Subject: Walking arm for spacecraft servicing

We service spacecraft and want a robotic arm that walks over a structure like an inchworm. Either end grips a fixture as the base, while the other works or takes the next step. It must step between fixtures 1.2 m apart on a flat panel, and be able to move its middle clear of obstacles while both feet are held. We need six arms a year, each with two fixtures. This is a premium product: reliability comes before price.

The payload is 5 kg, and the arm may weigh 50 kg without its fixtures. Unloaded, each joint should reach 50°/s at 48 V. A tool must be placed within 1 mm. Stretched straight, the arm must fit a 2.2 m case, and each foot must stay inside a 330 mm circle. A foot that arrives 2 mm off centre must still engage.

Fixtures mount on our panel with eight M8 screws on a 150 mm circle and two 6 mm dowels at 80 mm radius, 120° apart. They supply 24 to 48 V DC, 200 W at most. Some are dead, so the arm needs an hour's work from its own energy. Tools take 12 V, 1.5 A from the foot. Commands come by radio, and the operator must see the fixture from the foot.

The first arms walk in our test hall under full gravity, where they should also work stretched out level with the payload. Later ones meet vacuum and −20 °C. Nothing may hang outside that could snag. If power fails, the arm must hold its pose and its grip. We need an emergency stop, a way to free a dead foot by hand, and access to computer and energy store without taking the arm apart.

## Design

**What gravity and walking ask for**

In orbit 5 kg is a light load; the test hall sets the torque. Stretched level, the payload alone, centred at the foot's tip, puts 5 × 9.81 × 1.65 m = 81 N m on the pitch joint at the base. Adding up the links gives an estimated 350 N m empty and 430 N m loaded. The elbow sees about 200 N m, and the joints beyond it less. Since either foot can be the base, both ends need the strong joints.

**Seven axes, stepped sideways**

Six axes can place a foot anywhere, but with both feet held the elbow would be fixed too. A seventh lets it swing round an obstacle. The order is roll, pitch, roll, elbow, roll, pitch, roll, the same from either end.

With both booms in line at the elbow, tubes of 53 mm radius folded to 10° would overlap for 53 / sin 5° = 608 mm, nearly their whole length. So each pitch joint steps 187 mm sideways and the booms fold past each other. Their 130 mm flanges then clear by 57 mm, and the elbow turns ±170°.

Pitch axes stand 670.5 mm apart. Over a 1.2 m step the elbow still rises about 300 mm (√(670.5² − 600²)), so the arm is well short of straight.

**One joint, seven times so far**

Graded joints would suit each load, but cost more drawings and spares. At six arms a year, one design made 42 times would be better, but misses the payload: the pitch joints next to the feet need a larger motor, gear and brake. The three between them keep their gear, since the next smaller size bears a mean of only 140 N m, and the elbow sees 200.

The motor is a frameless brushless one, 82 mm across, with 3.3 N m continuous. A strain wave gear of 160:1 at 70% efficiency gives 3.3 × 160 × 0.7 = 370 N m, rated at 368. A ratio of 100:1 would be faster but give only 231 N m, too little for the empty arm held level. The motor's 1,730 rpm gives 64.9°/s. Full speed and full torque don't come together: 200 W × 0.7 / 368 N m is 22°/s at best. The gear takes a repeated peak of 484 N m, but its mean over a working cycle must stay under 281 N m, which the controller has to keep.

A crossed roller bearing, 70 × 100 × 13, carries tilting in one row; at 484 N m its rollers see 2 × 484 / 0.085 m = 11.4 kN. A spring-applied brake of 3 N m on the motor shaft holds at least 480 N m at the joint when power goes.

That brake also makes the worst shock. A sudden stop can put 3 × 160 / 0.7 = 686 N m through the gear's cup. Eight M8 screws hold it to the output by friction: at an estimated 20 kN each, 8 × 20 × 0.15 × 20 mm = 480 N m. Two 5 mm pins on a 44 mm circle take the remaining 206 N m, 4.7 kN each.

Between links, eight M5 screws at 8 N m hold about 8 kN each, or 8 × 8 × 0.15 × 59 mm = 566 N m. Two 3 mm pins take the other 120 N m of a sudden stop, 1 kN each.

Without air, heat must leave by contact. A jacket round the stator slides into the link's 100 mm bore in thermal compound, which passes it to the skin.

**Housings and booms**

T housings, booms and joint bodies are aluminium 7075-T6. Casting would need patterns and machining for 36 housings a year, so they are milled from billet, which asks for bores open from the ends and radii that a ball mill can reach. Joint pieces are turned, flat covers laser-cut, and the foot's shroud and the hatches sintered in PA12, which needs no tool for their shapes.

A one-piece boom would be stiffer, but its battery could leave only through a joint. Each boom is therefore split lengthwise. A deck under the hatch keeps it a closed tube against twist, and dowels carry shear if the seam slips. All flange pins are in the lower shell, so the upper one lifts off with the arm in one piece.

**Feet that find, grip and let go**

A close-fitting ring could centre the foot, but would jam when it arrives askew. So the three-lobed titanium ring only guides, with 0.5 mm of play, and six V-keys locate. One deeper flat allows a single position, so supply and tool contacts can't be exchanged.

Three claws reach behind the fixture's lip, driven by one cam wheel. Their toes are 5° wedges, which hold by friction above tan 5° = 0.09. The last 1.5 mm of travel stretches claws, plate and lip by 1.5 × tan 5° = 0.13 mm. I estimate 3 kN a claw. On keys at 80 mm radius, 9 kN × 69 mm resists 620 N m of tilting, more than the gear's peak. The 686 N m of a sudden stop could lift the foot off a key for a moment, so the claws must pull with over 686 / 0.069 m = 9.9 kN in all.

If the drive is dead, a spanner turns the pinion's hexagon through a window in the foot. Opening takes 74° × 92 / 18 = 378°, or 6.3 flats. Two cameras with ring lights look at the fixture.

**Power, signals and cable**

Each boom carries a bought 36 V, 7 Ah pack with heater and a computer. The boom A side of the elbow has the radio, under a plastic lid. Slip rings would allow endless turning, which walking doesn't need. Instead a 6 mm harness runs through every joint's 18 mm bore and twists there. Each run is a finished lead whose plugs pass the bore.

The stop button has two contacts; either drops all brakes. A separate button lifts one brake at a time without a computer. On Earth the link must be propped first. In case it isn't, the driver must short the motor's windings before the brake lifts, so that the link sinks slowly. At most 430 / 160 = 2.7 N m then falls on the motor, which bears 3.3. This isn't in the model yet: its bridges stay cut.

**Assembly and service**

Each joint is stacked from the motor forward, then gets brake, encoders and driver board from behind. It slides into its housing as a unit, and the links are bolted together. Some flange screws under a barrel or neck can be reached only with a spanner, so those have hexagon heads. Caps, hatches and covers go on after the leads are plugged in.

For a pack or computer, hatch and upper shell come off.

**Check against the brief**

- Step of 1.2 m: met; the pitch axes can stand 1,341 mm apart.
- Elbow free with both feet held: met, by the seventh axis.
- Mass 50 kg: missed; the pieces add up to about 53.6 kg, and the larger pitch joints add to that. Even without the 3.3 kg of motors and brakes between them the arm would be too heavy: may it weigh more?
- Payload 5 kg: met in orbit. Stretched level on Earth: missed as continuous work, since 430 N m exceeds 368; it is under the gear's 484, so only for short times. The larger pitch joints must hold it continuously, plus 9.81 × 1.34 m = 13 N m for each kilogram that the far one gains; until then, hall trials need folded poses.
- Speed 50°/s: met, 64.9°/s unloaded at 48 V.
- Placing within 1 mm: to be tested. The output encoder rides on the gear's side of the pinned faces and can't see a slip there after a hard stop. The pins' play of 0.02 mm in the gear's cup and 0.03 mm in the output flange, at 22 mm radius, could shift the tip by 3.7 mm, so the joint must then be zeroed anew.
- Case of 2.2 m: met, 1,952 mm.
- Foot in 330 mm: met, 292 mm over the wings' lamps.
- Arrival 2 mm off: met; an open claw's corner clears the lip by 64 − 61.2 = 2.8 mm.
- Panel interface: met; eight M8 on 150 mm, two 6 mm dowels at 80 mm radius, 120° apart.
- 24 to 48 V, 200 W: met at 24 V, with 8.3 A of the rail's 8.4, though at half speed. At 48 V the controller must cap the draw.
- One hour alone: met; 2 × 36 × 7 = 504 Wh gives 2.5 h at 200 W.
- Tool supply and radio: met; tool and cameras take 2 of the foot's 3 A. View: not shown; the lenses sit 118 mm off the axis, and need an angle that covers the fixture.
- Nothing outside to snag: met for cables; the wings stand out 49 mm, and have to be tried for it.
- Vacuum and −20 °C: to be tested; bearings, boards and packs must first be specified for both.
- Pose held without power: met in orbit; not shown on Earth, where 480 N m against an estimated 430 is a thin margin with people below. With the far joint heavier, the larger brake must hold over 1.5 × 430 = 645 N m, and gear, bearings, screws and foot its harder stop. Grip: missed, since it rests on the friction of wedged claws in greased channels. A slip would drop the arm, so a spring must lock the cam wheel until power or the spanner frees it. Its catch has to be worked out: the claws may wedge 2 mm to either side of locked, so at 12° a millimetre it must hold the wheel anywhere within 24° either way.
- Stop: met. Access: met, but on Earth with the arm propped, as half the boom's flange screws come out. Hand release: to be tested, since the spanner must also turn the dead gearmotor backwards.
- Reliability: not shown; the lives of gears, bearings and harness have to be worked out.
- Cost: not costed.

Also open: at the worst roll angles a foot's wing meets the boom from 147° of pitch, inside the ±160° range. The controller must keep the arm out of those poses, or stops must end the pitch sooner.

**Open points**

Not yet in the model below:

- Larger pitch joints, cam lock, stronger pull of the claws, shorted windings: they hold up its release.
The mass holds it up too, unless the buyer accepts it.

design.py (build123d, millimetres) builds the pieces and their assembly, and ends with product, the parts list, where each made piece names the folder of its shop programs. Its other words: bodies: what moves as one, the first standing still; joins: how the copies of a body hold; joints: a tree, each at 0 in the pose drawn; couples: gears, screws, belts and cables; followers: pushed along until they touch; cables: drawn only; order: each copy with the way it comes from, and how far; show: about six seconds of the product at work; stands: false if it is held, hung or bolted down; mounted: what a wall, door or bench holds; yearly: how many are made in a year; spec: the ratings, loads, sizes and flows of such a product; drives: what moves each axis; tools: tool points with their payload; tolerances: datums, sizes and fits that matter, by piece. Part 1 of 4:

FILE: design.py
"""Inchworm space arm: seven like joints, two booms, and a grapple end effector at each end."""
import math
from collections import defaultdict

from build123d import *


# ---------------------------------------------------------------- arm
SPAN = 670.5                      # pitch axis to pitch axis
TIP = 305.5                       # end pitch axis to the tip of the coupling ring
FACE = 81                         # crossing of a T housing to both of its flange faces
STACK = 25                        # gear flange, gap and output flange between two links
OFFSET = 2 * FACE + STACK         # sideways step at each pitch joint
TAIL = 109                        # crossing to the end of the rear cap
BASE_HEIGHT = 264.4               # tip of effector A above the floor
POSE = {"J1": 6, "J2": 68.5, "J3": 10, "J4": 104.2, "J5": 9.5, "J6": 96.5, "J7": 8.5}
ROLL_RANGE, PITCH_RANGE, ELBOW_RANGE = 180, 160, 170      # at the worst roll angles a wing meets the boom within the pitch range, from 147 on

# ---------------------------------------------------------------- flange between links
BARREL_R, BORE_R = 53, 50         # housings and booms; the bore is the 100 H7 seat of the spigots
FLANGE_R, FLANGE_T, TAPPED_T = 65, 8, 8.5
BOLT_R, BOLTS = 59, 8             # M5
DOWEL_D, DOWEL_L, DOWEL_AT = 3, 12, 34      # of a flange's four small holes, two take pins and two are tapped M3 to jack it off
DOWEL_DEPTH = DOWEL_L / 2 + 1.5   # of a blind hole
SPIGOT_R, SPIGOT_L = 49.93, 5
FLANGE_PIN_L, FLANGE_PIN_OUT, PIN_MOUTH_D = 8, 3, 3.8      # the pins enter after the spigot, and clock the flange one way only
FLANGE_PIN_DEPTH = FLANGE_PIN_L - FLANGE_PIN_OUT + 0.6
PLAY = 0.02                       # off the radius of a pilot
GRIP = 0.005                      # on the radius of a bearing seat or a dowel's press fit
NIP = 0.04                        # by which a clamp squeezes a ring of the output bearing; matched to each bearing
LEAD = 0.5                        # lead-in chamfer
CLEAR = {2.5: 2.9, 3: 3.4, 4: 4.5, 5: 5.5, 8: 8.5}      # clearance holes
SINK = {3: 6.8, 4: 9}             # countersinks for ISO 10642

# ---------------------------------------------------------------- T housing, cap and radio box; z is the joint axis, x the branch
SEAM = -64                        # housing to cap
NECK_R, NECK_BORE_R, CROTCH_R = 52, 49, 8
RIM_R, RIM_T = 44, 12             # inner rim that takes the cap screws
CABLE_NOTCH, CABLE_NOTCH_AT = (12, 20, 4.5), 43.5      # passes the harness with its plug
PAD_W, PAD_END, PAD_TOP, PAD_CORNER = 21, 22, 56, 3
PAD_ANGLES = (90, 180, 270)
PAD_HOLES = [(side * 5.5, z) for side in (1, -1) for z in (66.5, 56.5, 40.5, 30.5)]      # M4, for stops and brackets
PAD_TAP_DEPTH = 5.3               # blind, so that no dust gets in
CAP_SCREW_R, CAP_TAP_DEPTH = 48.5, 9.5
CAP_ANGLES = [quarter + a for quarter in range(0, 360, 90) for a in (27, 63)]
NOTCH_W, NOTCH_FLOOR, CAP_EDGE_R, CAP_WALL, CAP_BAY_R = 9, SEAM - 10, 4, 2.5, 6.5
CAP_ROOM_R = CAP_SCREW_R - NOTCH_W / 2 - 1.5
BOX_REACH, BOX_CORNER, BOX_PANEL, BOX_PANEL_W, BOX_PANEL_FROM = 70, 10, 4, 72, SEAM - 3
BOX_WALL, BOX_FLOOR, BOX_CABLE_AT, BOX_CABLE_D, LID_T = 3, 4, 26, 24, 2
BOX_HOLE_D, BOX_HOLES = 2.5, [(-64, 43), (-64, -43)]
BOX_LID_SPOTS = [(47.5, 0), (8, 47), (8, -47), (-66, 28), (-66, -28)]      # M3
RADIO_SIZE, RADIO_AT, RADIO_EAR_Y, RADIO_EAR_T = (36, 56, 18), -14, 33, 2

# ---------------------------------------------------------------- joint, in the frame of its housing
OUT_FACE = FACE + STACK
GEAR_FACE = FACE + TAPPED_T
ROLLER_BORE_R, ROLLER_R, ROLLER_Z = 35, 50, (85, 98)      # crossed roller bearing 70 x 100 x 13
RETAINER_R, RETAINER_T, RETAINER_WALL_R, RETAINER_TOP, RETAINER_SCREW_R = 62, 4, 53.5, 100.5, 57.5      # 16 M4, in pairs
SEAL_R, SEAL_LEAD, SEAL_NIP = (39, 45), (0.6, 1), 0.3
SHAFT_SEAL_R, SHAFT_SEAL_Z = 16, (34, 38)      # shaft seal 25 x 32 x 4
INDEX_ANGLE, INDEX_W, INDEX_FROM, INDEX_TOP = 180, 6, 62.3, 97      # a lug in the gap, which marks the joint's zero
LABYRINTH = 0.5
HUB_SEAT, HUB_BORE_R, GROMMET_WELL_R = 103, 28, 12.5      # the output flange is solid outside the heads of its M8 screws
SHOULDER_ROOT, HUB_ROOT = 0.5, 1      # radii in its inner corners; the first clears the bearing's chamfer
RATIO = 160                       # strain wave set, size 32
SPLINE_R, SPLINE_Z, SPLINE_PILOT_R, SPLINE_PILOT_L, TEETH_R = 49.7, (36, 56), 42, 2, 40.5
SPLINE_SCREW_R, SPLINE_SCREWS, SPLINE_HEAD_Z, SPLINE_HEAD_D = 45.5, 20, 80.7, 7.5      # M4
SPLINE_SLOT_L = 4                 # the pilot alone centres the circular spline; one dowel clocks it, in a slot along the radius
CUP_R, CUP_END, CUP_BOSS_R, CUP_BOSS_Z, CUP_BORE_R, CUP_SCREW_R = 40.2, 76, 26, (73, 80), 13, 20      # 8 M8
# Two pins, pressed through the clamp plate, key the flexspline to the output flange against the shock of a stop
CUP_PIN_D, CUP_PIN_L, CUP_PIN_R, CUP_PIN_AT, CUP_PIN_HOLE, CUP_PIN_DEPTH = 5, 16, 22, 22.5, 5.03, 7
CUP_SLOT_L = 5.6                  # the flexspline comes with two slots along the radius, so that the shaft's nose alone centres it
WAVE_Z, WAVE_SEAT, WAVE_WEB, WAVE_PILOT_L, WAVE_SCREW_R = (38, 52), 41, 4, 2.5, 19.2      # 4 M3
SHAFT_R, SHAFT_BORE_R, SHAFT_FLANGE_Z, SHAFT_NOSE, SHAFT_END = 12.5, 10.25, 62, 96, -74.5
SLEEVE_R, CABLE_BORE_R, SLEEVE_END, SLEEVE_TOP = 10, 9, -70, 95.3      # the sleeve has room to grow with heat
STATOR_R, STATOR_BORE_R, STACK_HALF, END_TURNS = 41, 28.75, 17, 6      # frameless motor 82 x 34
ROTOR_R, ROTOR_BORE_R, ROTOR_HALF, ROTOR_HOLLOW_R = 28, 21, 18, 13.5
MOTOR_R, MOTOR_WALL_Z = 43, (-34, -25)
# A jacket round the stator slides into the link's bore in thermal compound, and gives the heat of motor, brake and driver to the skin.
JACKET_R, JACKET_Z, JACKET_LEAD, JACKET_TAP_DEPTH = BORE_R - 2 * PLAY, (8, 32), 2, 9
FRONT_BEARING, REAR_BEARING, TAIL_BEARING = (45, 58, 7), (35, 47, 7), (25, 37, 7)      # 6809, 6807, 6805
FRONT_BEARING_Z, REAR_BEARING_Z, TAIL_BEARING_Z, END_FLOAT = 25, -32, -69, 0.1
BRAKE_R, BRAKE_END, BRAKE_EAR_T, BRAKE_PILOT_R, BRAKE_HUB_R, BRAKE_FLATS, BRAKE_HUB_FROM = 30, -52, 3, 21.5, 17, 31, -35
POST_R, LONG_POST, SHORT_POST, POST_STUD = 36, 25, 12, 8      # M3 spacers
ENCODER_R, ENCODER_T, INPUT_RING_Z, OUTPUT_RING_Z, INPUT_SEAT_R, OUTPUT_SEAT_R = 29, 3.5, -54, -70.5, 15, 12
HEAD_SIZE, HEAD_AT, HEAD_SCREWS = (28, 15, 4), 29.5, [(10, 33), (-10, 33)]      # M2.5
SENSOR_R, SENSOR_T, SENSOR_BOSS_R = 40, 4, 21
SENSOR_Z = MOTOR_WALL_Z[0] - BRAKE_EAR_T - LONG_POST
BOARD_Z, BOARD_T = SENSOR_Z - SENSOR_T - SHORT_POST, 1.6
MOTOR_LEAD, BRAKE_LEAD, ENCODER_LEAD_Y, HARNESS_X = (-35, 3), (-35, 8.5), 35, 46.3
PLUG_H, SIGNAL_PLUG_H, BUSH_WALL, HARNESS_D = 16, 7.3, 1, 6
XT30_PITCH, XT30_HOLE = 5, 2.7    # the pins of an XT30 header
GROMMET_R, GROMMET_BARB, GROMMET_T = 11, 0.6, 1.5
# "in" is the bus's port 0, and faces the master in boom B; "out" takes the lead through the hollow shaft.
DRIVER_SOCKETS = {"in": (2, 18), "in signals": (-3, 28), "out": (2, -18), "out signals": (-3, -28), "motor": (-19.5, 15), "brake": (-22, -15), "input": (13, -31), "output": (13, 31)}

# ---------------------------------------------------------------- boom; z as in the joint that it holds, the hatch toward +x
BOOM_END = OFFSET - SPAN + FACE   # face toward the elbow
BOOM_ROOT_R, ROOT_RUN_OUT = 4, 20      # fillets where a rib meets tube and flange
BOOM_SEAT_R, BOOM_SEAT_END, BOOM_INNER, BOOM_FILLET, FLOOR_X = 50.1, 3, 44, 8, -43.5
SEAM_SCREW_Y, SEAM_PITCH, SEAM_FIRST, SEAM_SCREWS = 49, 38.4, -1.5, 11      # M3
SEAM_DOWEL_Y, SEAM_DOWEL_EVERY = 48.5, 3      # they carry the shear of a twisted boom if its seam slips
LOCATING_HOLE, LOCATING_ZONE, EASED_HOLE = 3.03, 0.04, 3.15      # the two at opposite corners locate, held to a true position; the upper shell leaves the others room
RECESS_W, RECESS_L, RECESS_FLARE, SEAM_GRIP, SEAM_TAP_DEPTH = 8.2, 10, 0.3, 4, 9.5
RIB_T, RIB_TOP, RIB_END, RIB_CORNER, RIB_SCREW_Y, RIB_Z = 5.5, 61.5, 16, 3, 57, (24, 43, 62)
FLAT_X, FLAT_FROM, FLAT_TO = -47, -44, -378
HATCH_X, HATCH_FROM, HATCH_TO, HATCH_GAP, HATCH_WALL = 28, -47, -352, 0.25, 3
HATCH_SCREW_Y, HATCH_Z, HATCH_GRIP, HATCH_TAP_DEPTH = 39.5, (-55, -140, -259, -345), 4, 7      # M2.5
HATCH_HOLE = 3.1                  # ISO 273 coarse, as the hatch is long and printed
DECK_X, BOOM_DECK, DECK_FILLET, DECK_SLOT = 25, (-105, -372), 8.5, (32, 78)      # a wall under the hatch keeps the boom a closed tube
VENT_D, VENT_Z, VENT_PITCH = 2, (-84, -170), (12, 7)      # two fields of four staggered rows
PORT_Z, PORT_SIZE, PORT_FLOOR, PORT_BOSS, PORT_OPENING, PORT_SCREW_PITCH = -128, (20, 36), 48.5, 9, 14, 28      # a covered port, with the brakes' release button
RELEASE_D, RELEASE_HEAD, RELEASE_DEPTH, RELEASE_NUT = 8, (10, 3), 13, (11, 2)
BOOM_LAMP_Z, BOOM_LAMP_PITCH = -117, 16
SWITCH_Z, SWITCH_PITCH, BUTTON_D, BUTTON_H, SWITCH_D, SWITCH_FLOOR, SWITCH_WELL = -263, 44, 32, 12, 22, 34, (90, 74)
GUARD_T, GUARD_TOP, GUARD_BAR, GUARD_TAP_DEPTH = 10, 60, (-5, 27), 11
GUARD_HOLE_D, GUARD_HOLES = 2, [(2.5, 14.5), (-2.5, 14.5)]
GUARD_KEY, GUARD_RIB_W = 1, 14    # its pocket in the well
BATTERY_SIZE, BATTERY_Z, BATTERY_CORNER, BATTERY_FOOT = (53, 76, 138), -204, 24, (8, 28, 12)
COMPUTER_SIZE, COMPUTER_Z = (24, 76, 104), -340
BATTERY_SPOTS = [(y, BATTERY_Z + z) for y in (9, -9) for z in (75, -75)]      # M4, in feet outside the cells' case
COMPUTER_SPOTS = [(y, COMPUTER_Z + z) for y in (9, -9) for z in (30, -30)]      # M4
RESISTOR_SIZE, RESISTOR_Z, RESISTOR_HOLE_Y = (5, 21, 16), -112, -4.5      # TO-247, M3
POWER_BOARD, POWER_POSTS = (100, 68), [(x, y) for x in (45, -45) for y in (29, -29)]
POWER_SOCKETS = {"joint": (33, 16), "joint signals": (29, 28), "elbow": (-30, 18), "elbow signals": (-29, 28), "battery": (40, -2), "computer": (-42, -2), "panel": (14, -28),
                 "radio": (-24, -28), "resistor": (36, -20), "pack sense": (42, -12.5)}

# ---------------------------------------------------------------- end effector; z from the output flange to the tip, the fin toward +x
TIP_Z = TIP - OUT_FACE
SHROUD_R, SHROUD_END, SHROUD_WALL, SHROUD_CORE_R = 96, 161, 3, 90
SHOULDER_R, SHOULDER_FILLET, WAIST_Z, SKIRT_R, SKIRT_Z = 78, 14, 59, 98, 137
PANEL_DEPTH, PANEL_RIB, PANEL_FROM, PANEL_END, PANEL_CORNER = 3, 14, 16, 111, 6
SIDE_PANELS = ((54, 40), (180, 64), (306, 40))      # angle, width
RIM_NOTCHES, RIM_NOTCH_W, RIM_NOTCH_Z = (60, 180, 300), (38, 54), 145
WING_R, WING_REAR, WING_FRONT, WING_LID_T = 145, 36, 140, 1.5
# Each facet of a wing by three corners, anticlockwise from outside.
WING_FACETS = (((39, 86, 140), (39, 86, 40), (30, 142, 100)),
               ((30, 142, 100), (36, 80, 36), (-10, 145, 36)),
               ((-16, 144, 36), (-21, 80, 36), (-84, 118, 120)),
               ((-84, 118, 120), (-92, 53, 110), (-92, 53, 140)))
WING_WEB = [(30, 80), (46, 80), (36, 101), (30, 101)]
WING_LID_SPOTS = ((24, 135), (-42, 132), (-77, 113))
FIN_ROOT, FIN_TIP = (78, 52, 104, 143), (135, 22, 119, 133)      # x, half width, from z, to z
FIN_FOOT = ((105, (70, 62), (84, 48.5)), (SKIRT_Z, (76, 57.5), (99, 41)))      # z, and two corners of the facet on either side
FIN_SLOT, FIN_SLOT_Z = (44, 1.5), 141.5
WING_LAMP_ANGLE, WING_LAMP_Z, WING_LAMP_PITCH, LAMP_SUNK = 98.7, 67, 11.5, 7.6
LAMP_BOARD = (3.5, 10)            # its edges, to either side of the lamps
CAMERA_Y, CAMERA_SIZE, CAMERA_Z, LIGHT_R, WINDOW_D = 118, 29, (86, 128), 19, 34
CAMERA_SCREWS, CAMERA_SCREW_Y, ACCESS_D, ACCESS_FROM = ((1, 120), (-1, 95)), 111, 8, 21      # side and z; M3, driven through tubes in the wing
# Each camera sits in a saddle on the frame's rim, which keeps its aim and takes its heat
SADDLE_W, SADDLE_CHEEK, SADDLE_BACK, SADDLE_REACH, SADDLE_Z, SADDLE_FOOT_Z, SADDLE_ROOM = 33, 1.9, 4, 116, (90, 127.5), 120, 1
SADDLE_SCREW_X, SADDLE_SCREW_Y, SADDLE_HEAD, SADDLE_TAP_DEPTH = 5.5, 87, (6, 3.5), 12      # M3, sunk in the rim under the face plate
SHROUD_SCREWS = [(a, 5.5, 71) for a in RIM_NOTCHES] + [(a, 106, 92) for a in (32, -32)]      # angle, z, radius of the seat; M3
WING_PORT_Z, WING_PORT_D = 70, 14
FRAME_NECK_R, FRAME_STEP, FRAME_R, FRAME_WALL, FRAME_RIM_R, FRAME_RIM_T, FRAME_END = 68, 2.7, 82, 2, 91, 10, 146
FRAME_BAND_R, FRAME_BAND_FROM = 83.5, 101      # the thicker wall that takes the shroud's screws
RIM_BACK = FRAME_END - FRAME_RIM_T
SADDLE_TOE, SADDLE_HEEL = FRAME_BAND_R + 0.3, CAMERA_Y - LIGHT_R - 1      # the foot lies between the frame's wall and the ring light
PLATE_R, PLATE_FACE, PLATE_SCREW_R, PLATE_DOWELS = 92, 156, 86, (0, 120)      # 12 M4
RAIL_Z, RAIL_W, RAIL_HUB_R, CHANNEL_FROM, WINDOW = 138, 8, 35, 13, (36, 66)
KEEPER_T, KEEPER_REACH, KEEPER_EDGE, KEEPER_SCREW_R, KEEPER_SCREW_AT, KEEPER_TAP_DEPTH = 3, 66, 2, 19.5, 58, 8      # 9 M3
CLAW_ANGLES, CLAW_W, CLAW_PLAY, CLAW_GAP, CLAW_STROKE, CLAW_ROOTS = (0, 120, 240), 24, 0.3, 0.1, 10, (1.6, 2)
CLAW_SLIDE, CLAW_SHANK, CLAW_TOE, CLAW_TOE_Z, CLAW_PIN_AT, PIN_D, PIN_L = (28, 75.5), (50, 59.5), 70, (164, 174), 34, 6, 16
WEDGE, TOE_LEAD, TOE_CONE_R, TOE_STOCK = 5, (1.5, 1), 62.4, 0.05      # toe and lip lock themselves at this angle
# The cam drives a claw out fast and clamps it slowly, at 8 degrees. It wedges anywhere within the take-up to either side, and runs on if there is no lip.
CAM_TURN, CAM_RISE, TAKE_UP, OVERRUN = 74, 1 / 12, 2, 3      # degrees from open to locked, mm a degree, mm, mm
DRAW_UP = 1.5                     # the toes meet the lip this far short of locked; the rest of the stroke preloads claws, plate and lip
DRAW_TURN = DRAW_UP / CAM_RISE
ROLLER_D, ROLLER_PLAY, GROOVE_PLAY, GROOVE_DEPTH = 10, 0.04, 0.2, 5.5
CAM_ROOT = 0.5                    # at the foot of grooves and lands, against cracks in the quench
# The ring only guides the effector in; it ends up on six V-keys, which the claws draw tight in the fixture's grooves.
COUPLING_R, COUPLING_FLATS, COUPLING_CORNER, COUPLING_WALL, COUPLING_BASE = 52, (37, 39, 39), 11, 4, 5
RAMP, RING_LEAD, SOCKET_LEAD, SOCKET_PLAY = 30, 4.5, 7, 0.5      # the slope of both lead-ins and of the keys' flanks
KEY_ANGLES, KEY_SPAN, KEY_GROOVE_DEPTH, SEAT_GAP = range(30, 360, 60), (76, 85), 6.5, 0.5
COUPLING_PILOT_R, COUPLING_SCREW_R, COUPLING_PIN_L, COUPLING_PIN_HOLE, OPENING_R = 15, 28, 14, 6.03, (6, 11)
MODULE, WHEEL_TEETH, PINION_TEETH, BACKLASH = 1, 92, 18, 0.06
WHEEL_Z, WHEEL_HUB_R, WHEEL_BEARING, WHEEL_BEARING_Z, WHEEL_SEAT_R = (127.5, 134.5), 19, (20, 32, 7), 126.5, 11.5      # 6804
PINION_Z, PINION_HUB_R, PINION_HUB_END = (126.5, 135.5), 6.5, 143
# With a dead drive, a 7/16 inch spanner on the pinion's hexagon opens the latch in 6.3 flats, through a window in frame and shroud.
HEX_FLATS, HEX_FROM, SET_SCREW_L = 11, 120, 3
HAND_ANGLE, HAND_WINDOW, HAND_COVER, HAND_SCREW_AT, HAND_SEAT_R = 180, (44, 8), (80, 15), 20, 92
HEX_Z = (HEX_FROM + PINION_Z[0]) / 2
JOURNAL_BUSH, JOURNAL_R, PINION_BORE_R = (10, 12, 6), 4.96, 2.5      # the pinion runs in the face plate, so that its teeth don't load the gearmotor's shaft alone
PINION_X = -MODULE * (WHEEL_TEETH + PINION_TEETH) / 2
CLIP_GROOVE_R, CLIP_T, HUB_END = 9.5, 1.2, 123.5      # DIN 471, 20 x 1.2
DECK_R, DECK_T, DECK_POST, DECK_POST_R, DECK_POST_ANGLES = 70, 3, 30, 62, (60, 150, 210, 300)
DECK_Z = FRAME_END - DECK_POST - DECK_T
GEARMOTOR_D, GEARMOTOR_L, GEARMOTOR_PILOT_D, GEARMOTOR_SCREW_R, GEARMOTOR_SHAFT_D, GEARMOTOR_SHAFT_L, GEARMOTOR_FLAT = 26, 72, 13, 10, 6, 25, 2.5
SENSORS = {"locked": (34, 150), "open": (27, 195), "seated": (73, 42)}      # radius and angle; M5
LAND_W, LAND_Z, SENSOR_L, SENSOR_GAP, SENSOR_NUT_T = 6, 125.5, 25, 0.6, 2.5      # two of them see lands on the cam wheel, the third the fixture
LATCH_BOARD, LATCH_BOARD_X, LATCH_POSTS = (64, 84), 12, [(x, y) for x in (27, -27) for y in (37, -37)]
LATCH_SOCKETS = {"bus": (-19, 0), "bus signals": (-8, 0), "motor": (-26, 24), "locked": (-27, -13), "open": (-27, 13), "seated": (10, -27), "camera +": (-8, -36), "camera -": (-8, 36),
                 "lamps +": (12, -37), "lamps -": (12, 37), 60: (25, -24), 300: (25, 24), 180: (-22, -25)}
SUPPLY_ANGLES, TOOL_ANGLE, TOOL_LEAD_WAY = (60, 300), 180, (-69, 24)      # of the contact blocks; the tool's lead goes round the spanner's room
CONTACT_R, CONTACT_SIZE, CONTACT_T, CONTACT_TAIL, TAIL_SLOT = 75, (30, 9), 6, 4, (26, 6)      # the solder cups stand in a slot behind each block
FIXTURE_R, LIP_R, LIP_EDGE, CHAMBER_R, CHAMBER_END, FIXTURE_END = 85, 64, 0.8, 74.5, 177, 202
FIXTURE_FACE = PLATE_FACE + SEAT_GAP
# Both blocks lie below their metal faces, so that only the V-keys bear. The sprung pins bridge the gap at half their stroke of 1.4.
CONTACT_SUNK, CONTACTS, CONTACT_PITCH, CONTACT_PIN_D, CONTACT_PAD_D = 0.5, 8, 3, 1.2, 2.4
CONTACT_FLOOR, PAD_FLOOR = PLATE_FACE - CONTACT_SUNK - CONTACT_T, FIXTURE_FACE + CONTACT_SUNK + CONTACT_T
HOST_BOLT_R, HOST_DOWEL_R, HOST_TAP_DEPTH, FIXTURE_BORE_R = 75, 80, 18, 36      # the host's face: 8 M8 on a 150 circle, and two 6 mm dowels

UP, DOWN = (Align.CENTER, Align.CENTER, Align.MIN), (Align.CENTER, Align.CENTER, Align.MAX)
CUT = Mode.SUBTRACT


# ================================================================ sketches and patterns
def polar(r, angle):
    return r * math.cos(math.radians(angle)), r * math.sin(math.radians(angle))


def circle_of(r, count, start=0.0):
    return [polar(r, start + k * 360 / count) for k in range(count)]


def at_height(z, spots):
    return [(x, y, z) for x, y in spots]


def facing(angle, r=0.0):
    """The plane square to a radius, sketched as (across, z)."""
    return Plane(polar(r, angle), x_dir=polar(1, angle + 90), z_dir=polar(1, angle))


def chamfered(corners):
    """The points (r, z) of a half section; a corner's third number is its chamfer."""
    points = []
    for before, corner, after in zip(corners[-1:] + corners[:-1], corners, corners[1:] + corners[:1]):
        if len(corner) == 2:
            points.append(corner)
            continue
        for other in (before, after):
            share = corner[2] / math.dist(corner[:2], other[:2])
            points.append((corner[0] + share * (other[0] - corner[0]), corner[1] + share * (other[1] - corner[1])))
    return points


def outline(corners, plane=Plane.XY):
    """A face through corners; a corner's third number is its fillet."""
    face = Face(Wire.make_polygon([corner[:2] for corner in corners]))
    for corner in corners:
        if len(corner) == 3:
            face = face.fillet_2d(corner[2], [face.vertices().sort_by_distance((*corner[:2], 0))[0]])
    return plane * face


def rounded_plate(length, width, corner=3):
    return outline([(x * length / 2, y * width / 2, corner) for x, y in ((1, 1), (-1, 1), (-1, -1), (1, -1))])


def half_section(corners, roots=None):
    """Roots gives the radius of each corner (r, z) that is rounded."""
    return outline([(*spot, roots[spot]) if spot in (roots or {}) else spot for spot in chamfered(corners)], Plane.XZ)


def ring(inner, outer, z0, z1):
    return half_section([(inner, z0), (outer, z0), (outer, z1), (inner, z1)])


def gear_outline(teeth):
    """Involute teeth of 20 degrees, one of them on +x."""
    pitch = MODULE * teeth / 2
    base, root, tip = pitch * math.cos(math.radians(20)), pitch - 1.25 * MODULE, pitch + MODULE
    involute = lambda r: math.degrees(math.tan(a := math.acos(min(base / r, 1))) - a)
    half = lambda r: 90 / teeth - math.degrees(BACKLASH / 2 / pitch) + involute(pitch) - involute(r)
    radii, edges = (root, (max(base, root) + tip) / 2 - 0.2, tip), []
    for k in range(teeth):
        at = 360 * k / teeth
        rise, fall = ([polar(r, at + side * half(r)) for r in radii] for side in (-1, 1))
        edges += [Edge.make_three_point_arc(*rise), Edge.make_three_point_arc(rise[2], polar(tip, at), fall[2]), Edge.make_three_point_arc(*fall[::-1]),
                  Edge.make_line(fall[0], polar(root, at + 360 / teeth - half(root)))]
    return Face(Wire(edges))


BOLT_SPOTS = circle_of(BOLT_R, BOLTS, 180 / BOLTS)
# At both ends of a boom the pins are in the lower shell, so that the upper one lifts off with the arm in one piece.
DOWEL_SPOTS, JACK_SPOTS = ([polar(BOLT_R, middle + side * DOWEL_AT) for side in (1, -1)] for middle in (180, 0))
CAP_SPOTS = [polar(CAP_SCREW_R, a) for a in CAP_ANGLES]
RETAINER_SPOTS = circle_of(RETAINER_SCREW_R, BOLTS, 5) + circle_of(RETAINER_SCREW_R, BOLTS, -5)
SPLINE_SPOTS = circle_of(SPLINE_SCREW_R, SPLINE_SCREWS, 180 / SPLINE_SCREWS)
SPLINE_DOWEL_SPOTS = [polar(SPLINE_SCREW_R, INDEX_ANGLE)]
CUP_SPOTS = circle_of(CUP_SCREW_R, 8)
CUP_PIN_SPOTS = circle_of(CUP_PIN_R, 2, CUP_PIN_AT)
WAVE_SPOTS = circle_of(WAVE_SCREW_R, 4, 45)
POST_SPOTS = circle_of(POST_R, 4, 45)
HEAD_SPOTS = [(x, side * y) for side in (1, -1) for x, y in HEAD_SCREWS]
SEAM_SPOTS = [(side * SEAM_SCREW_Y, SEAM_FIRST - k * SEAM_PITCH) for side in (1, -1) for k in range(SEAM_SCREWS)]
SEAM_DOWEL_SPOTS = [(side * SEAM_DOWEL_Y, SEAM_FIRST - (k + 0.5) * SEAM_PITCH) for side in (1, -1) for k in range(0, SEAM_SCREWS - 1, SEAM_DOWEL_EVERY)]
LOCATING_SPOTS, EASED_SPOTS = [SEAM_DOWEL_SPOTS[0], SEAM_DOWEL_SPOTS[-1]], SEAM_DOWEL_SPOTS[1:-1]
RESISTOR_SPOT = (RESISTOR_HOLE_Y, RESISTOR_Z)
RIB_SPOTS = [(side * RIB_SCREW_Y, z) for side in (1, -1) for z in RIB_Z]
HATCH_SPOTS = [(side * HATCH_SCREW_Y, z) for side in (1, -1) for z in HATCH_Z]
RADIO_SPOTS = [(RADIO_AT, side * RADIO_EAR_Y) for side in (1, -1)]
VENT_SPOTS = [((column - (2 + row % 2) / 2) * VENT_PITCH[0], z + (row - 1.5) * VENT_PITCH[1]) for z in VENT_Z for row in range(4) for column in range(3 + row % 2)]
PORT_SPOTS = [(0, side * PORT_SCREW_PITCH / 2) for side in (1, -1)]
PLATE_SPOTS = circle_of(PLATE_SCREW_R, 12, 15)
KEEPER_SPOTS = circle_of(KEEPER_SCREW_R, 3, 60) + [tuple(Vector(KEEPER_SCREW_AT, side * (CLAW_W + CLAW_PLAY + RAIL_W) / 2).rotate(Axis.Z, a))[:2] for a in CLAW_ANGLES for side in (1, -1)]
CONTACT_SPOTS = circle_of(CONTACT_R, 3, RIM_NOTCHES[0])
PLATE_DOWEL_SPOTS = [polar(PLATE_SCREW_R, a) for a in PLATE_DOWELS]
COUPLING_SPOTS = [polar(COUPLING_SCREW_R, a + side * 20) for a in RIM_NOTCHES for side in (1, -1)]
COUPLING_PIN_SPOTS = [polar(COUPLING_SCREW_R, a) for a in RIM_NOTCHES]
DECK_SPOTS = [polar(DECK_POST_R, a) for a in DECK_POST_ANGLES]
GEARMOTOR_SPOTS = circle_of(GEARMOTOR_SCREW_R, 3)
LATCH_POST_SPOTS = [(LATCH_BOARD_X + x, y) for x, y in LATCH_POSTS]
HOST_SPOTS, HOST_DOWEL_SPOTS = circle_of(HOST_BOLT_R, 8, 22.5), [polar(HOST_DOWEL_R, angle) for angle in CLAW_ANGLES[1:]]
SADDLE_SPOTS = [(way * SADDLE_SCREW_X, side * SADDLE_SCREW_Y) for side in (1, -1) for way in (1, -1)]
HAND_SCREW_ANGLES = [HAND_ANGLE + side * HAND_SCREW_AT for side in (1, -1)]
SENSOR_SPOTS = {name: polar(*at) for name, at in SENSORS.items()}
BRANCH = facing(0)
ALONG_Y = Plane((0, 0, 0), x_dir=(0, 0, 1), z_dir=(0, 1, 0))      # sketched as (z, x)
SLIP_HOLE, PRESS_HOLE, FLANGE_PIN_HOLE = DOWEL_D + PLAY, DOWEL_D - 2 * GRIP, DOWEL_D + 0.03


def small_holes():
    """What the two pin holes and the two jacking holes take out of a flange whose face is z = 0."""
    with BuildPart() as holes:
        with Locations(*DOWEL_SPOTS):
            Cylinder(FLANGE_PIN_HOLE / 2, FLANGE_T, align=DOWN)
            Cone(1, PIN_MOUTH_D / 2, PIN_MOUTH_D / 2 - 1, align=DOWN)
        with Locations(*JACK_SPOTS):
            Cylinder(3 / 2, FLANGE_T, align=DOWN)
    return holes.part


# ================================================================ housings of the links
NECK_SEAT = FACE - SPIGOT_L - 1
T_BORE = [(0, SEAM), (RIM_R, SEAM), (RIM_R, SEAM + RIM_T), (BORE_R, SEAM + RIM_T), (BORE_R, FACE - LEAD), (BORE_R + LEAD, FACE), (0, FACE)]
T_NECK_BORE = [(0, 0), (NECK_BORE_R, 0), (NECK_BORE_R, NECK_SEAT), (BORE_R, NECK_SEAT), (BORE_R, FACE - LEAD), (BORE_R + LEAD, FACE), (0, FACE)]


def t_body():
    """Barrel, neck, flanges and pads of the T housing, still solid."""
    back = FACE - FLANGE_T
    with BuildPart() as body:
        with Locations((0, 0, SEAM)):
            Cylinder(BARREL_R, FACE - SEAM, rotation=(0, 0, 180), align=UP)
        with Locations(BRANCH):
            Cylinder(NECK_R, FACE, rotation=(0, 0, 90), align=UP)
        fillet([e for e in body.edges() if e.geom_type not in (GeomType.LINE, GeomType.CIRCLE)], CROTCH_R)
        with Locations(Plane.XY.offset(back), BRANCH.offset(back)):
            Cylinder(FLANGE_R, FLANGE_T, align=UP)
        for angle in PAD_ANGLES:
            top = facing(angle, PAD_TOP)
            extrude(outline([(-PAD_W / 2, PAD_END, PAD_CORNER), (PAD_W / 2, PAD_END, PAD_CORNER), (PAD_W / 2, back), (-PAD_W / 2, back)], top), PAD_TOP - BORE_R, dir=-top.z_dir)
    return body.part


def make_t_housing():
    with BuildPart() as housing:
        add(t_body())
        revolve(half_section(T_BORE), Axis.Z, mode=CUT)
        revolve(BRANCH * half_section(T_NECK_BORE), Axis.X, mode=CUT)
        with Locations(*[facing(angle, PAD_TOP) for angle in PAD_ANGLES]), Locations(*PAD_HOLES):
            Cylinder(4 / 2, PAD_TAP_DEPTH, align=DOWN, mode=CUT)
        with Locations(Plane.XY.offset(FACE), BRANCH.offset(FACE)):
            with Locations(*BOLT_SPOTS):
                Cylinder(CLEAR[5] / 2, FLANGE_T, align=DOWN, mode=CUT)
        add([face * small_holes() for face in (Plane.XY.offset(FACE), Location(BRANCH.offset(FACE)) * Rot(0, 0, 180))], mode=CUT)
        with Locations(*at_height(SEAM, CAP_SPOTS)):
            Cylinder(3 / 2, CAP_TAP_DEPTH, align=UP, mode=CUT)
        extrude(Pos(CABLE_NOTCH_AT, 0, SEAM) * rounded_plate(*CABLE_NOTCH), RIM_T, dir=(0, 0, 1), mode=CUT)
    return housing.part


def notches(angles):
    with BuildSketch() as slots:
        for angle in angles:
            with Locations(polar(CAP_SCREW_R + 5, angle)):
                SlotCenterToCenter(10, NOTCH_W, rotation=angle)
    return slots.sketch


def cap_room():
    """The pocket of the cap: round, with a bay between each two notches."""
    with BuildSketch() as room:
        Circle(CAP_ROOM_R)
        for k in range(8):
            half = 3 if k % 2 else 12
            SlotArc(Edge.make_circle(BARREL_R - CAP_WALL - CAP_BAY_R, start_angle=45 * k - half, end_angle=45 * k + half), 2 * CAP_BAY_R)
    return room.sketch


def make_rear_cap():
    with BuildPart() as cap:
        with Locations((0, 0, SEAM)):
            Cylinder(BARREL_R, TAIL + SEAM, align=DOWN)
        fillet(cap.edges().sort_by(Axis.Z)[0], CAP_EDGE_R)
        extrude(Plane.XY.offset(NOTCH_FLOOR) * notches(CAP_ANGLES), TAIL, dir=(0, 0, -1), mode=CUT)
        extrude(Plane.XY.offset(SEAM) * cap_room(), TAIL + SEAM - CAP_WALL, dir=(0, 0, -1), mode=CUT)
        with Locations(*at_height(SEAM, CAP_SPOTS)):
            Cylinder(CLEAR[3] / 2, SEAM - NOTCH_FLOOR, align=DOWN, mode=CUT)
    return cap.part


BOX_NOTCHES = [a for a in CAP_ANGLES if polar(1, a)[0] > 0]


def box_outline(panel=True):
    end, half = -BOX_REACH, BOX_PANEL_W / 2
    raised = [(end, half + BOX_PANEL, 6.5), (end - BOX_PANEL, half, 2), (end - BOX_PANEL, -half, 2), (end, -half - BOX_PANEL, 6.5)]
    with BuildSketch() as shape:
        add(outline([(0, BARREL_R), (end, BARREL_R, BOX_CORNER), *(raised if panel else []), (end, -BARREL_R, BOX_CORNER), (0, -BARREL_R)]))
        Circle(BARREL_R)
    return shape.sketch


def box_room():
    side, end = BARREL_R - BOX_WALL, 8 - BOX_REACH
    with BuildSketch() as room:
        add(outline([(2, side, CAP_BAY_R), (end, side, CAP_BAY_R), (end, -side, CAP_BAY_R), (2, -side, CAP_BAY_R)]))
        Circle(CAP_ROOM_R)
    return room.sketch


def make_radio_box():
    top, floor = LID_T - TAIL, SEAM - BOX_FLOOR
    with BuildPart() as box:
        extrude(Plane.XY.offset(top) * box_outline(), BOX_PANEL_FROM - top, dir=(0, 0, 1))
        extrude(Plane.XY.offset(BOX_PANEL_FROM) * box_outline(False), SEAM - BOX_PANEL_FROM, dir=(0, 0, 1))
        extrude(Plane.XY.offset(top) * box_room(), floor - top, dir=(0, 0, 1), mode=CUT)
        extrude(Plane.XY.offset(top) * notches(BOX_NOTCHES), NOTCH_FLOOR - top, dir=(0, 0, 1), mode=CUT)
        with Locations(*at_height(SEAM, CAP_SPOTS)):
            Cylinder(CLEAR[3] / 2, SEAM - NOTCH_FLOOR, align=DOWN, mode=CUT)
        with Locations((BOX_CABLE_AT, 0, SEAM)):
            Cylinder(BOX_CABLE_D / 2, BOX_FLOOR, align=DOWN, mode=CUT)
        with Locations(*at_height(SEAM, BOX_HOLES)):
            Cylinder(BOX_HOLE_D / 2, BOX_FLOOR - 1, align=DOWN, mode=CUT)
        with Locations(*at_height(SEAM, RADIO_SPOTS)):
            Cylinder(3 / 2, BOX_FLOOR, align=DOWN, mode=CUT)
        with Locations(*at_height(top, BOX_LID_SPOTS)):
            Cylinder(3 / 2, CAP_TAP_DEPTH, align=UP, mode=CUT)
    return box.part


def make_radio_lid():
    """Plastic, so that the antennas see out."""
    with BuildPart() as lid:
        extrude(box_outline(False), LID_T, dir=(0, 0, 1))
        extrude(notches(BOX_NOTCHES), LID_T, dir=(0, 0, 1), mode=CUT)
        with Locations(*BOX_LID_SPOTS):
            Cylinder(CLEAR[3] / 2, LID_T, align=UP, mode=CUT)
    return lid.part


# ================================================================ booms
BOOM_BACK = FACE - FLANGE_T
ROOT_SWEEP = math.degrees(math.acos((RIB_T + ROOT_RUN_OUT) / (BARREL_R + ROOT_RUN_OUT)))      # to either side of the top, where the flange's root is sharp


def boom_body():
    """Tube, flanges and ribs of a whole boom, still solid."""
    inner = BOOM_END + TAPPED_T
    rib = [(BORE_R, RIB_END), (RIB_TOP, RIB_END, RIB_CORNER), (RIB_TOP, BOOM_BACK + 1), (BORE_R, BOOM_BACK + 1)]
    toe, heel = RIB_END - BOOM_ROOT_R - 1, BARREL_R + BOOM_ROOT_R + 0.5
    with BuildPart() as roots:
        revolve(outline([(BORE_R, toe), (BARREL_R, toe), (BARREL_R, RIB_END, BOOM_ROOT_R), (heel, RIB_END), (heel, RIB_END + 1), (BORE_R, RIB_END + 1)], Plane.XZ), Axis.Z)
        Box(2 * RIB_T, 2 * FLANGE_R, 2 * FACE, mode=Mode.INTERSECT)
    with BuildPart() as body:
        revolve(outline([(0, BOOM_END), (FLANGE_R, BOOM_END), (FLANGE_R, inner), (BARREL_R, inner),
                         (BARREL_R, BOOM_BACK, BOOM_ROOT_R), (FLANGE_R, BOOM_BACK), (FLANGE_R, FACE), (0, FACE)], Plane.YZ), Axis.Z)
        with BuildSketch(Plane.XY.offset(BOOM_BACK)):
            for top in (0, 180):
                SlotArc(Edge.make_circle(BARREL_R + PLAY + ROOT_RUN_OUT, start_angle=top - ROOT_SWEEP, end_angle=top + ROOT_SWEEP), 2 * ROOT_RUN_OUT)
        extrude(amount=-2 * BOOM_ROOT_R, mode=CUT)
        for side in (1, -1):
            extrude(outline([(side * y, *rest) for y, *rest in rib], Plane.YZ), RIB_T, both=True)
        add(roots.part)
    return body.part


def boom_half(keep):
    """One half of the boom, with its flange holes and the seat of the joint."""
    with BuildPart() as half:
        add(boom_body())
        split(bisect_by=Plane.YZ, keep=keep)
        revolve(outline([(0, BOOM_SEAT_END), (BOOM_SEAT_R, BOOM_SEAT_END, BOOM_FILLET), (BOOM_SEAT_R, FACE), (0, FACE)], Plane.YZ), Axis.Z, mode=CUT)
        with Locations(*at_height(FACE - FLANGE_T, BOLT_SPOTS)):
            Cylinder(CLEAR[5] / 2, FLANGE_T, align=UP, mode=CUT)
        add(Pos(0, 0, FACE) * small_holes(), mode=CUT)
        with Locations(*at_height(BOOM_END, BOLT_SPOTS)):
            Cylinder(5 / 2, TAPPED_T, align=UP, mode=CUT)
        with Locations(*at_height(BOOM_END, DOWEL_SPOTS)):
            Cylinder(PRESS_HOLE / 2, FLANGE_PIN_DEPTH, align=UP, mode=CUT)
    return half.part


def scoop(x, z0, z1, shrink=0.0):
    """Side view of a flat let into the boom at x, with ends at 45 degrees."""
    way, ends, rise = math.copysign(1, x), shrink * math.tan(math.pi / 8), BARREL_R + 1 - abs(x)
    x, z0, z1, fillet_r = x + way * shrink, z0 - ends, z1 + ends, BOOM_FILLET - shrink
    return outline([(z0, x, fillet_r), (z1, x, fillet_r), (z1 - rise, x + way * rise), (z0 + rise, x + way * rise)], ALONG_Y)


def recesses(spots, width, shift=0.5):
    """Screw recesses, open and slightly flared toward the outside."""
    half = width / 2
    with BuildSketch() as slots:
        with Locations(*[Location((y + math.copysign(shift, y), z), 0 if y > 0 else 180) for y, z in spots]):
            Circle(half)
            Polygon((0, half), (0, -half), (RECESS_L, -half - RECESS_FLARE), (RECESS_L, half + RECESS_FLARE), align=None)
    return slots.sketch


def boom_vault():
    """The room in the upper shell: round at both ends, and flat under the deck between them."""
    with BuildPart() as vault:
        with BuildSketch():
            Circle(BOOM_INNER)
            split(bisect_by=Plane.YZ.offset(DECK_X), keep=Keep.BOTTOM)
            fillet([v for v in vertices() if v.X > 0], DECK_FILLET)
        extrude(amount=SPAN, both=True)
        for z, end in zip(BOOM_DECK, (SPAN, -SPAN)):
            revolve(outline([(0, z), (BOOM_INNER, z, BOOM_FILLET), (BOOM_INNER, end), (0, end)], Plane.YZ), Axis.Z)
    return vault.part


def deck_slot():
    """The way through the deck for the buttons and the lamps' lead."""
    return Plane.YZ * Pos(0, SWITCH_Z) * rounded_plate(*DECK_SLOT, 10)

def make_upper_shell():
    with BuildPart() as shell:
        add(boom_half(Keep.TOP))
        extrude(scoop(HATCH_X, HATCH_FROM, HATCH_TO), FLANGE_R, both=True, mode=CUT)
        add(boom_vault(), mode=CUT)
        extrude(deck_slot(), HATCH_X, dir=(1, 0, 0), mode=CUT)
        extrude(Plane.YZ.offset(SEAM_GRIP) * recesses(SEAM_SPOTS, RECESS_W), HATCH_X + 4, dir=(1, 0, 0), mode=CUT)
        with Locations(Plane.YZ), Locations(*SEAM_SPOTS, *RIB_SPOTS):
            Cylinder(CLEAR[3] / 2, RIB_T, align=UP, mode=CUT)
        for spots, d in ((LOCATING_SPOTS, LOCATING_HOLE), (EASED_SPOTS, EASED_HOLE)):
            with Locations(Plane.YZ), Locations(*spots):
                Cylinder(d / 2, DOWEL_DEPTH, align=UP, mode=CUT)
        with Locations(Plane.YZ.offset(HATCH_X)), Locations(*HATCH_SPOTS):
            Cylinder(2.5 / 2, HATCH_TAP_DEPTH, align=DOWN, mode=CUT)
    return shell.part


def boom_trough():
    """Section of the room in the lower shell: round, with a land for the seam screws and a floor."""
    with BuildSketch() as trough:
        Circle(BORE_R)
        add(outline([(FLOOR_X, -BOOM_INNER), (5, -BOOM_INNER), (5, BOOM_INNER), (FLOOR_X, BOOM_INNER)]), mode=Mode.INTERSECT)
        fillet([v for v in trough.vertices() if v.X < 0], BOOM_FILLET)
    return trough.sketch


def make_lower_shell():
    with BuildPart() as shell:
        add(boom_half(Keep.BOTTOM))
        extrude(scoop(FLAT_X, FLAT_FROM, FLAT_TO), FLANGE_R, both=True, mode=CUT)
        extrude(boom_trough(), SPAN, both=True, mode=CUT)
        with Locations(Plane.YZ):
            with Locations(*SEAM_SPOTS):
                Cylinder(3 / 2, SEAM_TAP_DEPTH, align=DOWN, mode=CUT)
            with Locations(*RIB_SPOTS):
                Cylinder(3 / 2, RIB_T, align=DOWN, mode=CUT)
            with Locations(*SEAM_DOWEL_SPOTS):
                Cylinder(PRESS_HOLE / 2, DOWEL_DEPTH, align=DOWN, mode=CUT)
        with Locations(Plane.YZ.offset(FLAT_X)), Locations(RESISTOR_SPOT):
            Cylinder(3 / 2, FLOOR_X - FLAT_X, align=UP, mode=CUT)
        with Locations(facing(180, -FLAT_X)), Locations(*BATTERY_SPOTS, *COMPUTER_SPOTS):
            CounterSinkHole(CLEAR[4] / 2, SINK[4] / 2, FLOOR_X - FLAT_X + 1, 90)
    return shell.part


def hatch_blank():
    with BuildPart() as room:
        extrude(scoop(HATCH_X - 10, HATCH_FROM - 16, HATCH_TO + 16), HATCH_SCREW_Y - 6, both=True)
        Cylinder(BARREL_R - HATCH_WALL, 2 * SPAN, rotation=(0, 0, 180), mode=Mode.INTERSECT)
    with BuildPart() as hatch:
        extrude(scoop(HATCH_X, HATCH_FROM, HATCH_TO, HATCH_GAP), FLANGE_R, both=True)
        with Locations((HATCH_X, 0, (HATCH_FROM + HATCH_TO) / 2)):
            Box(1, 2 * FLANGE_R, HATCH_FROM - HATCH_TO - 7, align=(Align.MIN, Align.CENTER, Align.CENTER))
        Cylinder(BARREL_R, 2 * SPAN, rotation=(0, 0, 180), mode=Mode.INTERSECT)
        add(room.part, mode=CUT)
        Cylinder(BOOM_INNER + 0.5, 2 * SPAN, rotation=(0, 0, 180), mode=CUT)
        extrude(Plane.YZ.offset(HATCH_X + HATCH_GRIP) * recesses(HATCH_SPOTS, 5.5, 0), BARREL_R, dir=(1, 0, 0), mode=CUT)
        with Locations(Plane.YZ.offset(HATCH_X)), Locations(*HATCH_SPOTS):
            Cylinder(HATCH_HOLE / 2, HATCH_GRIP, align=UP, mode=CUT)
        with Locations(Plane.YZ.offset(HATCH_X)), Locations(*VENT_SPOTS):
            Cylinder(VENT_D / 2, BARREL_R, align=UP, mode=CUT)
    return hatch.part


def make_lamp_hatch():
    with BuildPart() as hatch:
        add(hatch_blank())
        with Locations(facing(0, BARREL_R - LAMP_SUNK + 1)), Locations((0, BOOM_LAMP_Z)):
            Box(8, 2 * BOOM_LAMP_PITCH + 8, LAMP_SUNK - 2.5, align=UP)
            with GridLocations(0, BOOM_LAMP_PITCH, 1, 3):
                Cylinder(5.2 / 2, LAMP_SUNK, align=UP, mode=CUT)
    return hatch.part


def make_switch_hatch():
    length, width = SWITCH_WELL
    floor, port = facing(0, SWITCH_FLOOR), facing(0, PORT_FLOOR)
    with BuildPart() as tub:
        with BuildSketch(floor.offset(-HATCH_WALL)), Locations((0, SWITCH_Z)):
            RectangleRounded(width + 2 * HATCH_WALL, length + 2 * HATCH_WALL, 20 + HATCH_WALL)
        extrude(amount=BARREL_R)
        with Locations((HATCH_X, 0, SWITCH_Z)):
            Box(SWITCH_FLOOR - HATCH_X, width, GUARD_RIB_W, align=(Align.MIN, Align.CENTER, Align.CENTER))
        with Locations(port.offset(-PORT_BOSS)), Locations((0, PORT_Z)):
            Box(*(size + 2 * HATCH_WALL for size in PORT_SIZE), BARREL_R, align=UP)
        Cylinder(BARREL_R - 1, 2 * SPAN, rotation=(0, 0, 180), mode=Mode.INTERSECT)
        Box(2 * BARREL_R, 2 * (HATCH_SCREW_Y - 5), 2 * SPAN, mode=Mode.INTERSECT)
    with BuildPart() as hatch:
        add(hatch_blank())
        add(tub.part)
        with BuildSketch(floor), Locations((0, SWITCH_Z)):
            RectangleRounded(width, length, 20)
        extrude(amount=BARREL_R, mode=CUT)
        with Locations(floor), Locations((0, SWITCH_Z)):
            Box(GUARD_T + 0.3, GUARD_T + 0.3, GUARD_KEY, align=DOWN, mode=CUT)
            Cylinder(CLEAR[4] / 2, SWITCH_FLOOR - HATCH_X, align=DOWN, mode=CUT)
            with GridLocations(0, SWITCH_PITCH, 1, 2):
                Cylinder(SWITCH_D / 2 + 0.15, HATCH_WALL, align=DOWN, mode=CUT)
        extrude(port * Pos(0, PORT_Z) * rounded_plate(*PORT_SIZE), BARREL_R, dir=(1, 0, 0), mode=CUT)
        with Locations(port), Locations((0, PORT_Z)):
            Box(PORT_OPENING, PORT_OPENING, PORT_BOSS, align=DOWN, mode=CUT)
            with Locations(*PORT_SPOTS):
                Cylinder(2.3 / 2, PORT_BOSS, align=DOWN, mode=CUT)
    return hatch.part


def port_cover_outline():
    with BuildSketch() as shape:
        add(rounded_plate(*(size - 4 * HATCH_GAP for size in PORT_SIZE)))
        Circle(RELEASE_D / 2 + 0.1, mode=CUT)
        with Locations(*PORT_SPOTS):
            Circle(3.2 / 2, mode=CUT)
    return shape.sketch


def make_port_cover():
    with BuildPart() as cover:
        extrude(port_cover_outline(), WING_LID_T, dir=(0, 0, 1))
    return cover.part


def guard_outline():
    """Post between the buttons, and a ribbed bar over the power button; sketched as (along the boom, up)."""
    high, (start, end) = GUARD_TOP - SWITCH_FLOOR + GUARD_KEY, GUARD_BAR
    ribs = [corner for x in range(end - 4, 6, -4) for corner in ((x, high - 7), (x - 1, high - 8.5), (x - 2, high - 7))]
    return outline([(start, 0), (-start, 0), (-start, high - 7), *ribs[::-1], (end, high - 7, 1.5), (end, high, 5), (start, high, 5)])


def make_switch_guard():
    with BuildPart() as guard:
        extrude(guard_outline(), GUARD_T, dir=(0, 0, 1))
        with Locations(Plane((0, 0, GUARD_T / 2), z_dir=(0, 1, 0))):
            Cylinder(4 / 2, GUARD_TAP_DEPTH, align=UP, mode=CUT)
        with Locations(*GUARD_HOLES):
            Cylinder(GUARD_HOLE_D / 2, GUARD_T, align=UP, mode=CUT)
    return guard.part


# ================================================================ joint: made pieces, each a half section from its rear inner end, anticlockwise
NIP_Z, CLAMP_MIDDLE = ROLLER_Z[1] - NIP, (CUP_BOSS_Z[1] + ROLLER_Z[0]) / 2
GEAR_HOUSING = [(SPLINE_PILOT_R, SPLINE_Z[1], LEAD), (SPLINE_R, SPLINE_Z[1], LEAD), (SPLINE_R, FACE - 13), (SPIGOT_R, FACE - 12), (SPIGOT_R, FACE), (FLANGE_R, FACE, LEAD),
                (FLANGE_R, GEAR_FACE), (RETAINER_WALL_R, GEAR_FACE, LEAD), (RETAINER_WALL_R, ROLLER_Z[0]), (44, ROLLER_Z[0]), (44, ROLLER_Z[0] - 0.7), (40, ROLLER_Z[0] - 0.7),
                (40, CUP_END + 2), (SPLINE_PILOT_R, CUP_END + 2)]
# A steel cup that holds the output bearing over its whole width, and is piloted in the gear housing, 107 H7/g6. The seal's lip runs in its bore.
RETAINER = [(ROLLER_R, ROLLER_Z[0] + 0.3, LEAD), (RETAINER_WALL_R - PLAY, ROLLER_Z[0] + 0.3, LEAD), (RETAINER_WALL_R - PLAY, GEAR_FACE), (RETAINER_R, GEAR_FACE),
            (RETAINER_R, GEAR_FACE + RETAINER_T, LEAD), (RETAINER_WALL_R, GEAR_FACE + RETAINER_T), (RETAINER_WALL_R, RETAINER_TOP, LEAD), (SEAL_R[1] + SEAL_LEAD[0], RETAINER_TOP),
            (SEAL_R[1], RETAINER_TOP - SEAL_LEAD[1]), (SEAL_R[1], NIP_Z), (ROLLER_R, NIP_Z)]
OUTPUT_FLANGE = [(CUP_BORE_R, ROLLER_Z[0], LEAD), (ROLLER_BORE_R + GRIP, ROLLER_Z[0], LEAD), (ROLLER_BORE_R + GRIP, NIP_Z), (FLANGE_R, NIP_Z, LEAD),
                 (FLANGE_R, OUT_FACE, LEAD), (SPIGOT_R, OUT_FACE), (SPIGOT_R, OUT_FACE + SPIGOT_L, LEAD), (HUB_BORE_R, OUT_FACE + SPIGOT_L, LEAD), (HUB_BORE_R, HUB_SEAT),
                 (GROMMET_WELL_R, HUB_SEAT, LEAD), (GROMMET_WELL_R, ROLLER_Z[1]), (CABLE_BORE_R, ROLLER_Z[1], LEAD), (CABLE_BORE_R, SHAFT_NOSE + 0.3), (CUP_BORE_R, SHAFT_NOSE + 0.3)]
OUTPUT_ROOTS = {(ROLLER_BORE_R + GRIP, NIP_Z): SHOULDER_ROOT, (HUB_BORE_R, HUB_SEAT): HUB_ROOT}
CLAMP_PLATE = [(CUP_BORE_R, CUP_BOSS_Z[1], LEAD), (30, CUP_BOSS_Z[1]), (SEAL_R[0], CUP_BOSS_Z[1] + 1.5), (SEAL_R[0], ROLLER_Z[0], 0.3), (CUP_BORE_R, ROLLER_Z[0], LEAD)]
OUTPUT_SHAFT = [(CABLE_BORE_R, SHAFT_END, LEAD), (OUTPUT_SEAT_R - PLAY, SHAFT_END, 0.3), (OUTPUT_SEAT_R - PLAY, OUTPUT_RING_Z), (SHAFT_R - GRIP, OUTPUT_RING_Z, 0.3),
                (SHAFT_R - GRIP, SHAFT_FLANGE_Z), (CUP_BOSS_R, SHAFT_FLANGE_Z, LEAD), (CUP_BOSS_R, CUP_BOSS_Z[0], LEAD), (CUP_BORE_R - PLAY, CUP_BOSS_Z[0]),
                (CUP_BORE_R - PLAY, SHAFT_NOSE, LEAD), (SHAFT_BORE_R, SHAFT_NOSE), (SHAFT_BORE_R, SLEEVE_END), (CABLE_BORE_R, SLEEVE_END)]
# The rotor's bearings are pressed on its shaft only; their outer rings slide in, and float between two shoulders.
BEARING_PLATE = [(FRONT_BEARING[1] / 2 + GRIP, FRONT_BEARING_Z, LEAD), (32, FRONT_BEARING_Z, LEAD), (32, 30), (STATOR_R, 30, LEAD), (STATOR_R, JACKET_Z[1]), (SPLINE_R, JACKET_Z[1]),
                 (SPLINE_R, SPLINE_Z[0]), (SPLINE_PILOT_R, SPLINE_Z[0], 0.3), (SPLINE_PILOT_R, SPLINE_Z[0] - SPLINE_PILOT_L - 0.2), (27, SPLINE_Z[0] - SPLINE_PILOT_L - 0.2),
                 (27, FRONT_BEARING_Z + FRONT_BEARING[2]), (FRONT_BEARING[1] / 2 + GRIP, FRONT_BEARING_Z + FRONT_BEARING[2])]
MOTOR_HOUSING = [(BRAKE_PILOT_R, MOTOR_WALL_Z[0], 0.3), (MOTOR_R, MOTOR_WALL_Z[0], 1), (MOTOR_R, JACKET_Z[0]), (JACKET_R, JACKET_Z[0], JACKET_LEAD), (JACKET_R, JACKET_Z[1]),
                 (STATOR_R + PLAY, JACKET_Z[1], LEAD), (STATOR_R + PLAY, -STACK_HALF), (STATOR_R - 1, -STACK_HALF), (STATOR_R - 1, MOTOR_WALL_Z[1]),
                 (REAR_BEARING[1] / 2 + GRIP, MOTOR_WALL_Z[1], LEAD), (REAR_BEARING[1] / 2 + GRIP, REAR_BEARING_Z - END_FLOAT), (BRAKE_PILOT_R, REAR_BEARING_Z - END_FLOAT)]
ROTOR_SHAFT = [(ROTOR_HOLLOW_R, INPUT_RING_Z - ENCODER_T), (INPUT_SEAT_R - PLAY, INPUT_RING_Z - ENCODER_T, 0.3), (INPUT_SEAT_R - PLAY, INPUT_RING_Z), (BRAKE_HUB_R - PLAY, INPUT_RING_Z, 0.3),
               (BRAKE_HUB_R - PLAY, REAR_BEARING_Z - 1), (REAR_BEARING[0] / 2 + GRIP, REAR_BEARING_Z - 1, 0.3), (REAR_BEARING[0] / 2 + GRIP, MOTOR_WALL_Z[1]), (19.2, MOTOR_WALL_Z[1]),
               (19.2, -ROTOR_HALF), (ROTOR_BORE_R - PLAY, -ROTOR_HALF, LEAD), (ROTOR_BORE_R - PLAY, ROTOR_HALF), (24.3, ROTOR_HALF), (24.3, FRONT_BEARING_Z),
               (FRONT_BEARING[0] / 2 + GRIP, FRONT_BEARING_Z), (FRONT_BEARING[0] / 2 + GRIP, WAVE_SEAT, LEAD), (SHAFT_SEAL_R, WAVE_SEAT, LEAD),
               (SHAFT_SEAL_R, SHAFT_SEAL_Z[0]), (ROTOR_HOLLOW_R, SHAFT_SEAL_Z[0])]
SENSOR_PLATE = [(17, TAIL_BEARING_Z - 1), (SENSOR_BOSS_R, TAIL_BEARING_Z - 1, LEAD), (SENSOR_BOSS_R, SENSOR_Z - SENSOR_T), (SENSOR_R, SENSOR_Z - SENSOR_T), (SENSOR_R, SENSOR_Z, 0.3),
                (TAIL_BEARING[1] / 2 - GRIP, SENSOR_Z, LEAD), (TAIL_BEARING[1] / 2 - GRIP, TAIL_BEARING_Z), (17, TAIL_BEARING_Z)]
LABYRINTH_GROOVE = (SEAL_R[0], RETAINER_WALL_R + LABYRINTH, NIP_Z, RETAINER_TOP + LABYRINTH)
WAVE_TAP_DEPTH = 9.5


def index_lug():
    with BuildSketch() as lug:
        Circle(FLANGE_R)
        Circle(INDEX_FROM, mode=CUT)
        with Locations(polar(FLANGE_R, INDEX_ANGLE)):
            Rectangle(FLANGE_R, INDEX_W, INDEX_ANGLE, mode=Mode.INTERSECT)
    return lug.sketch
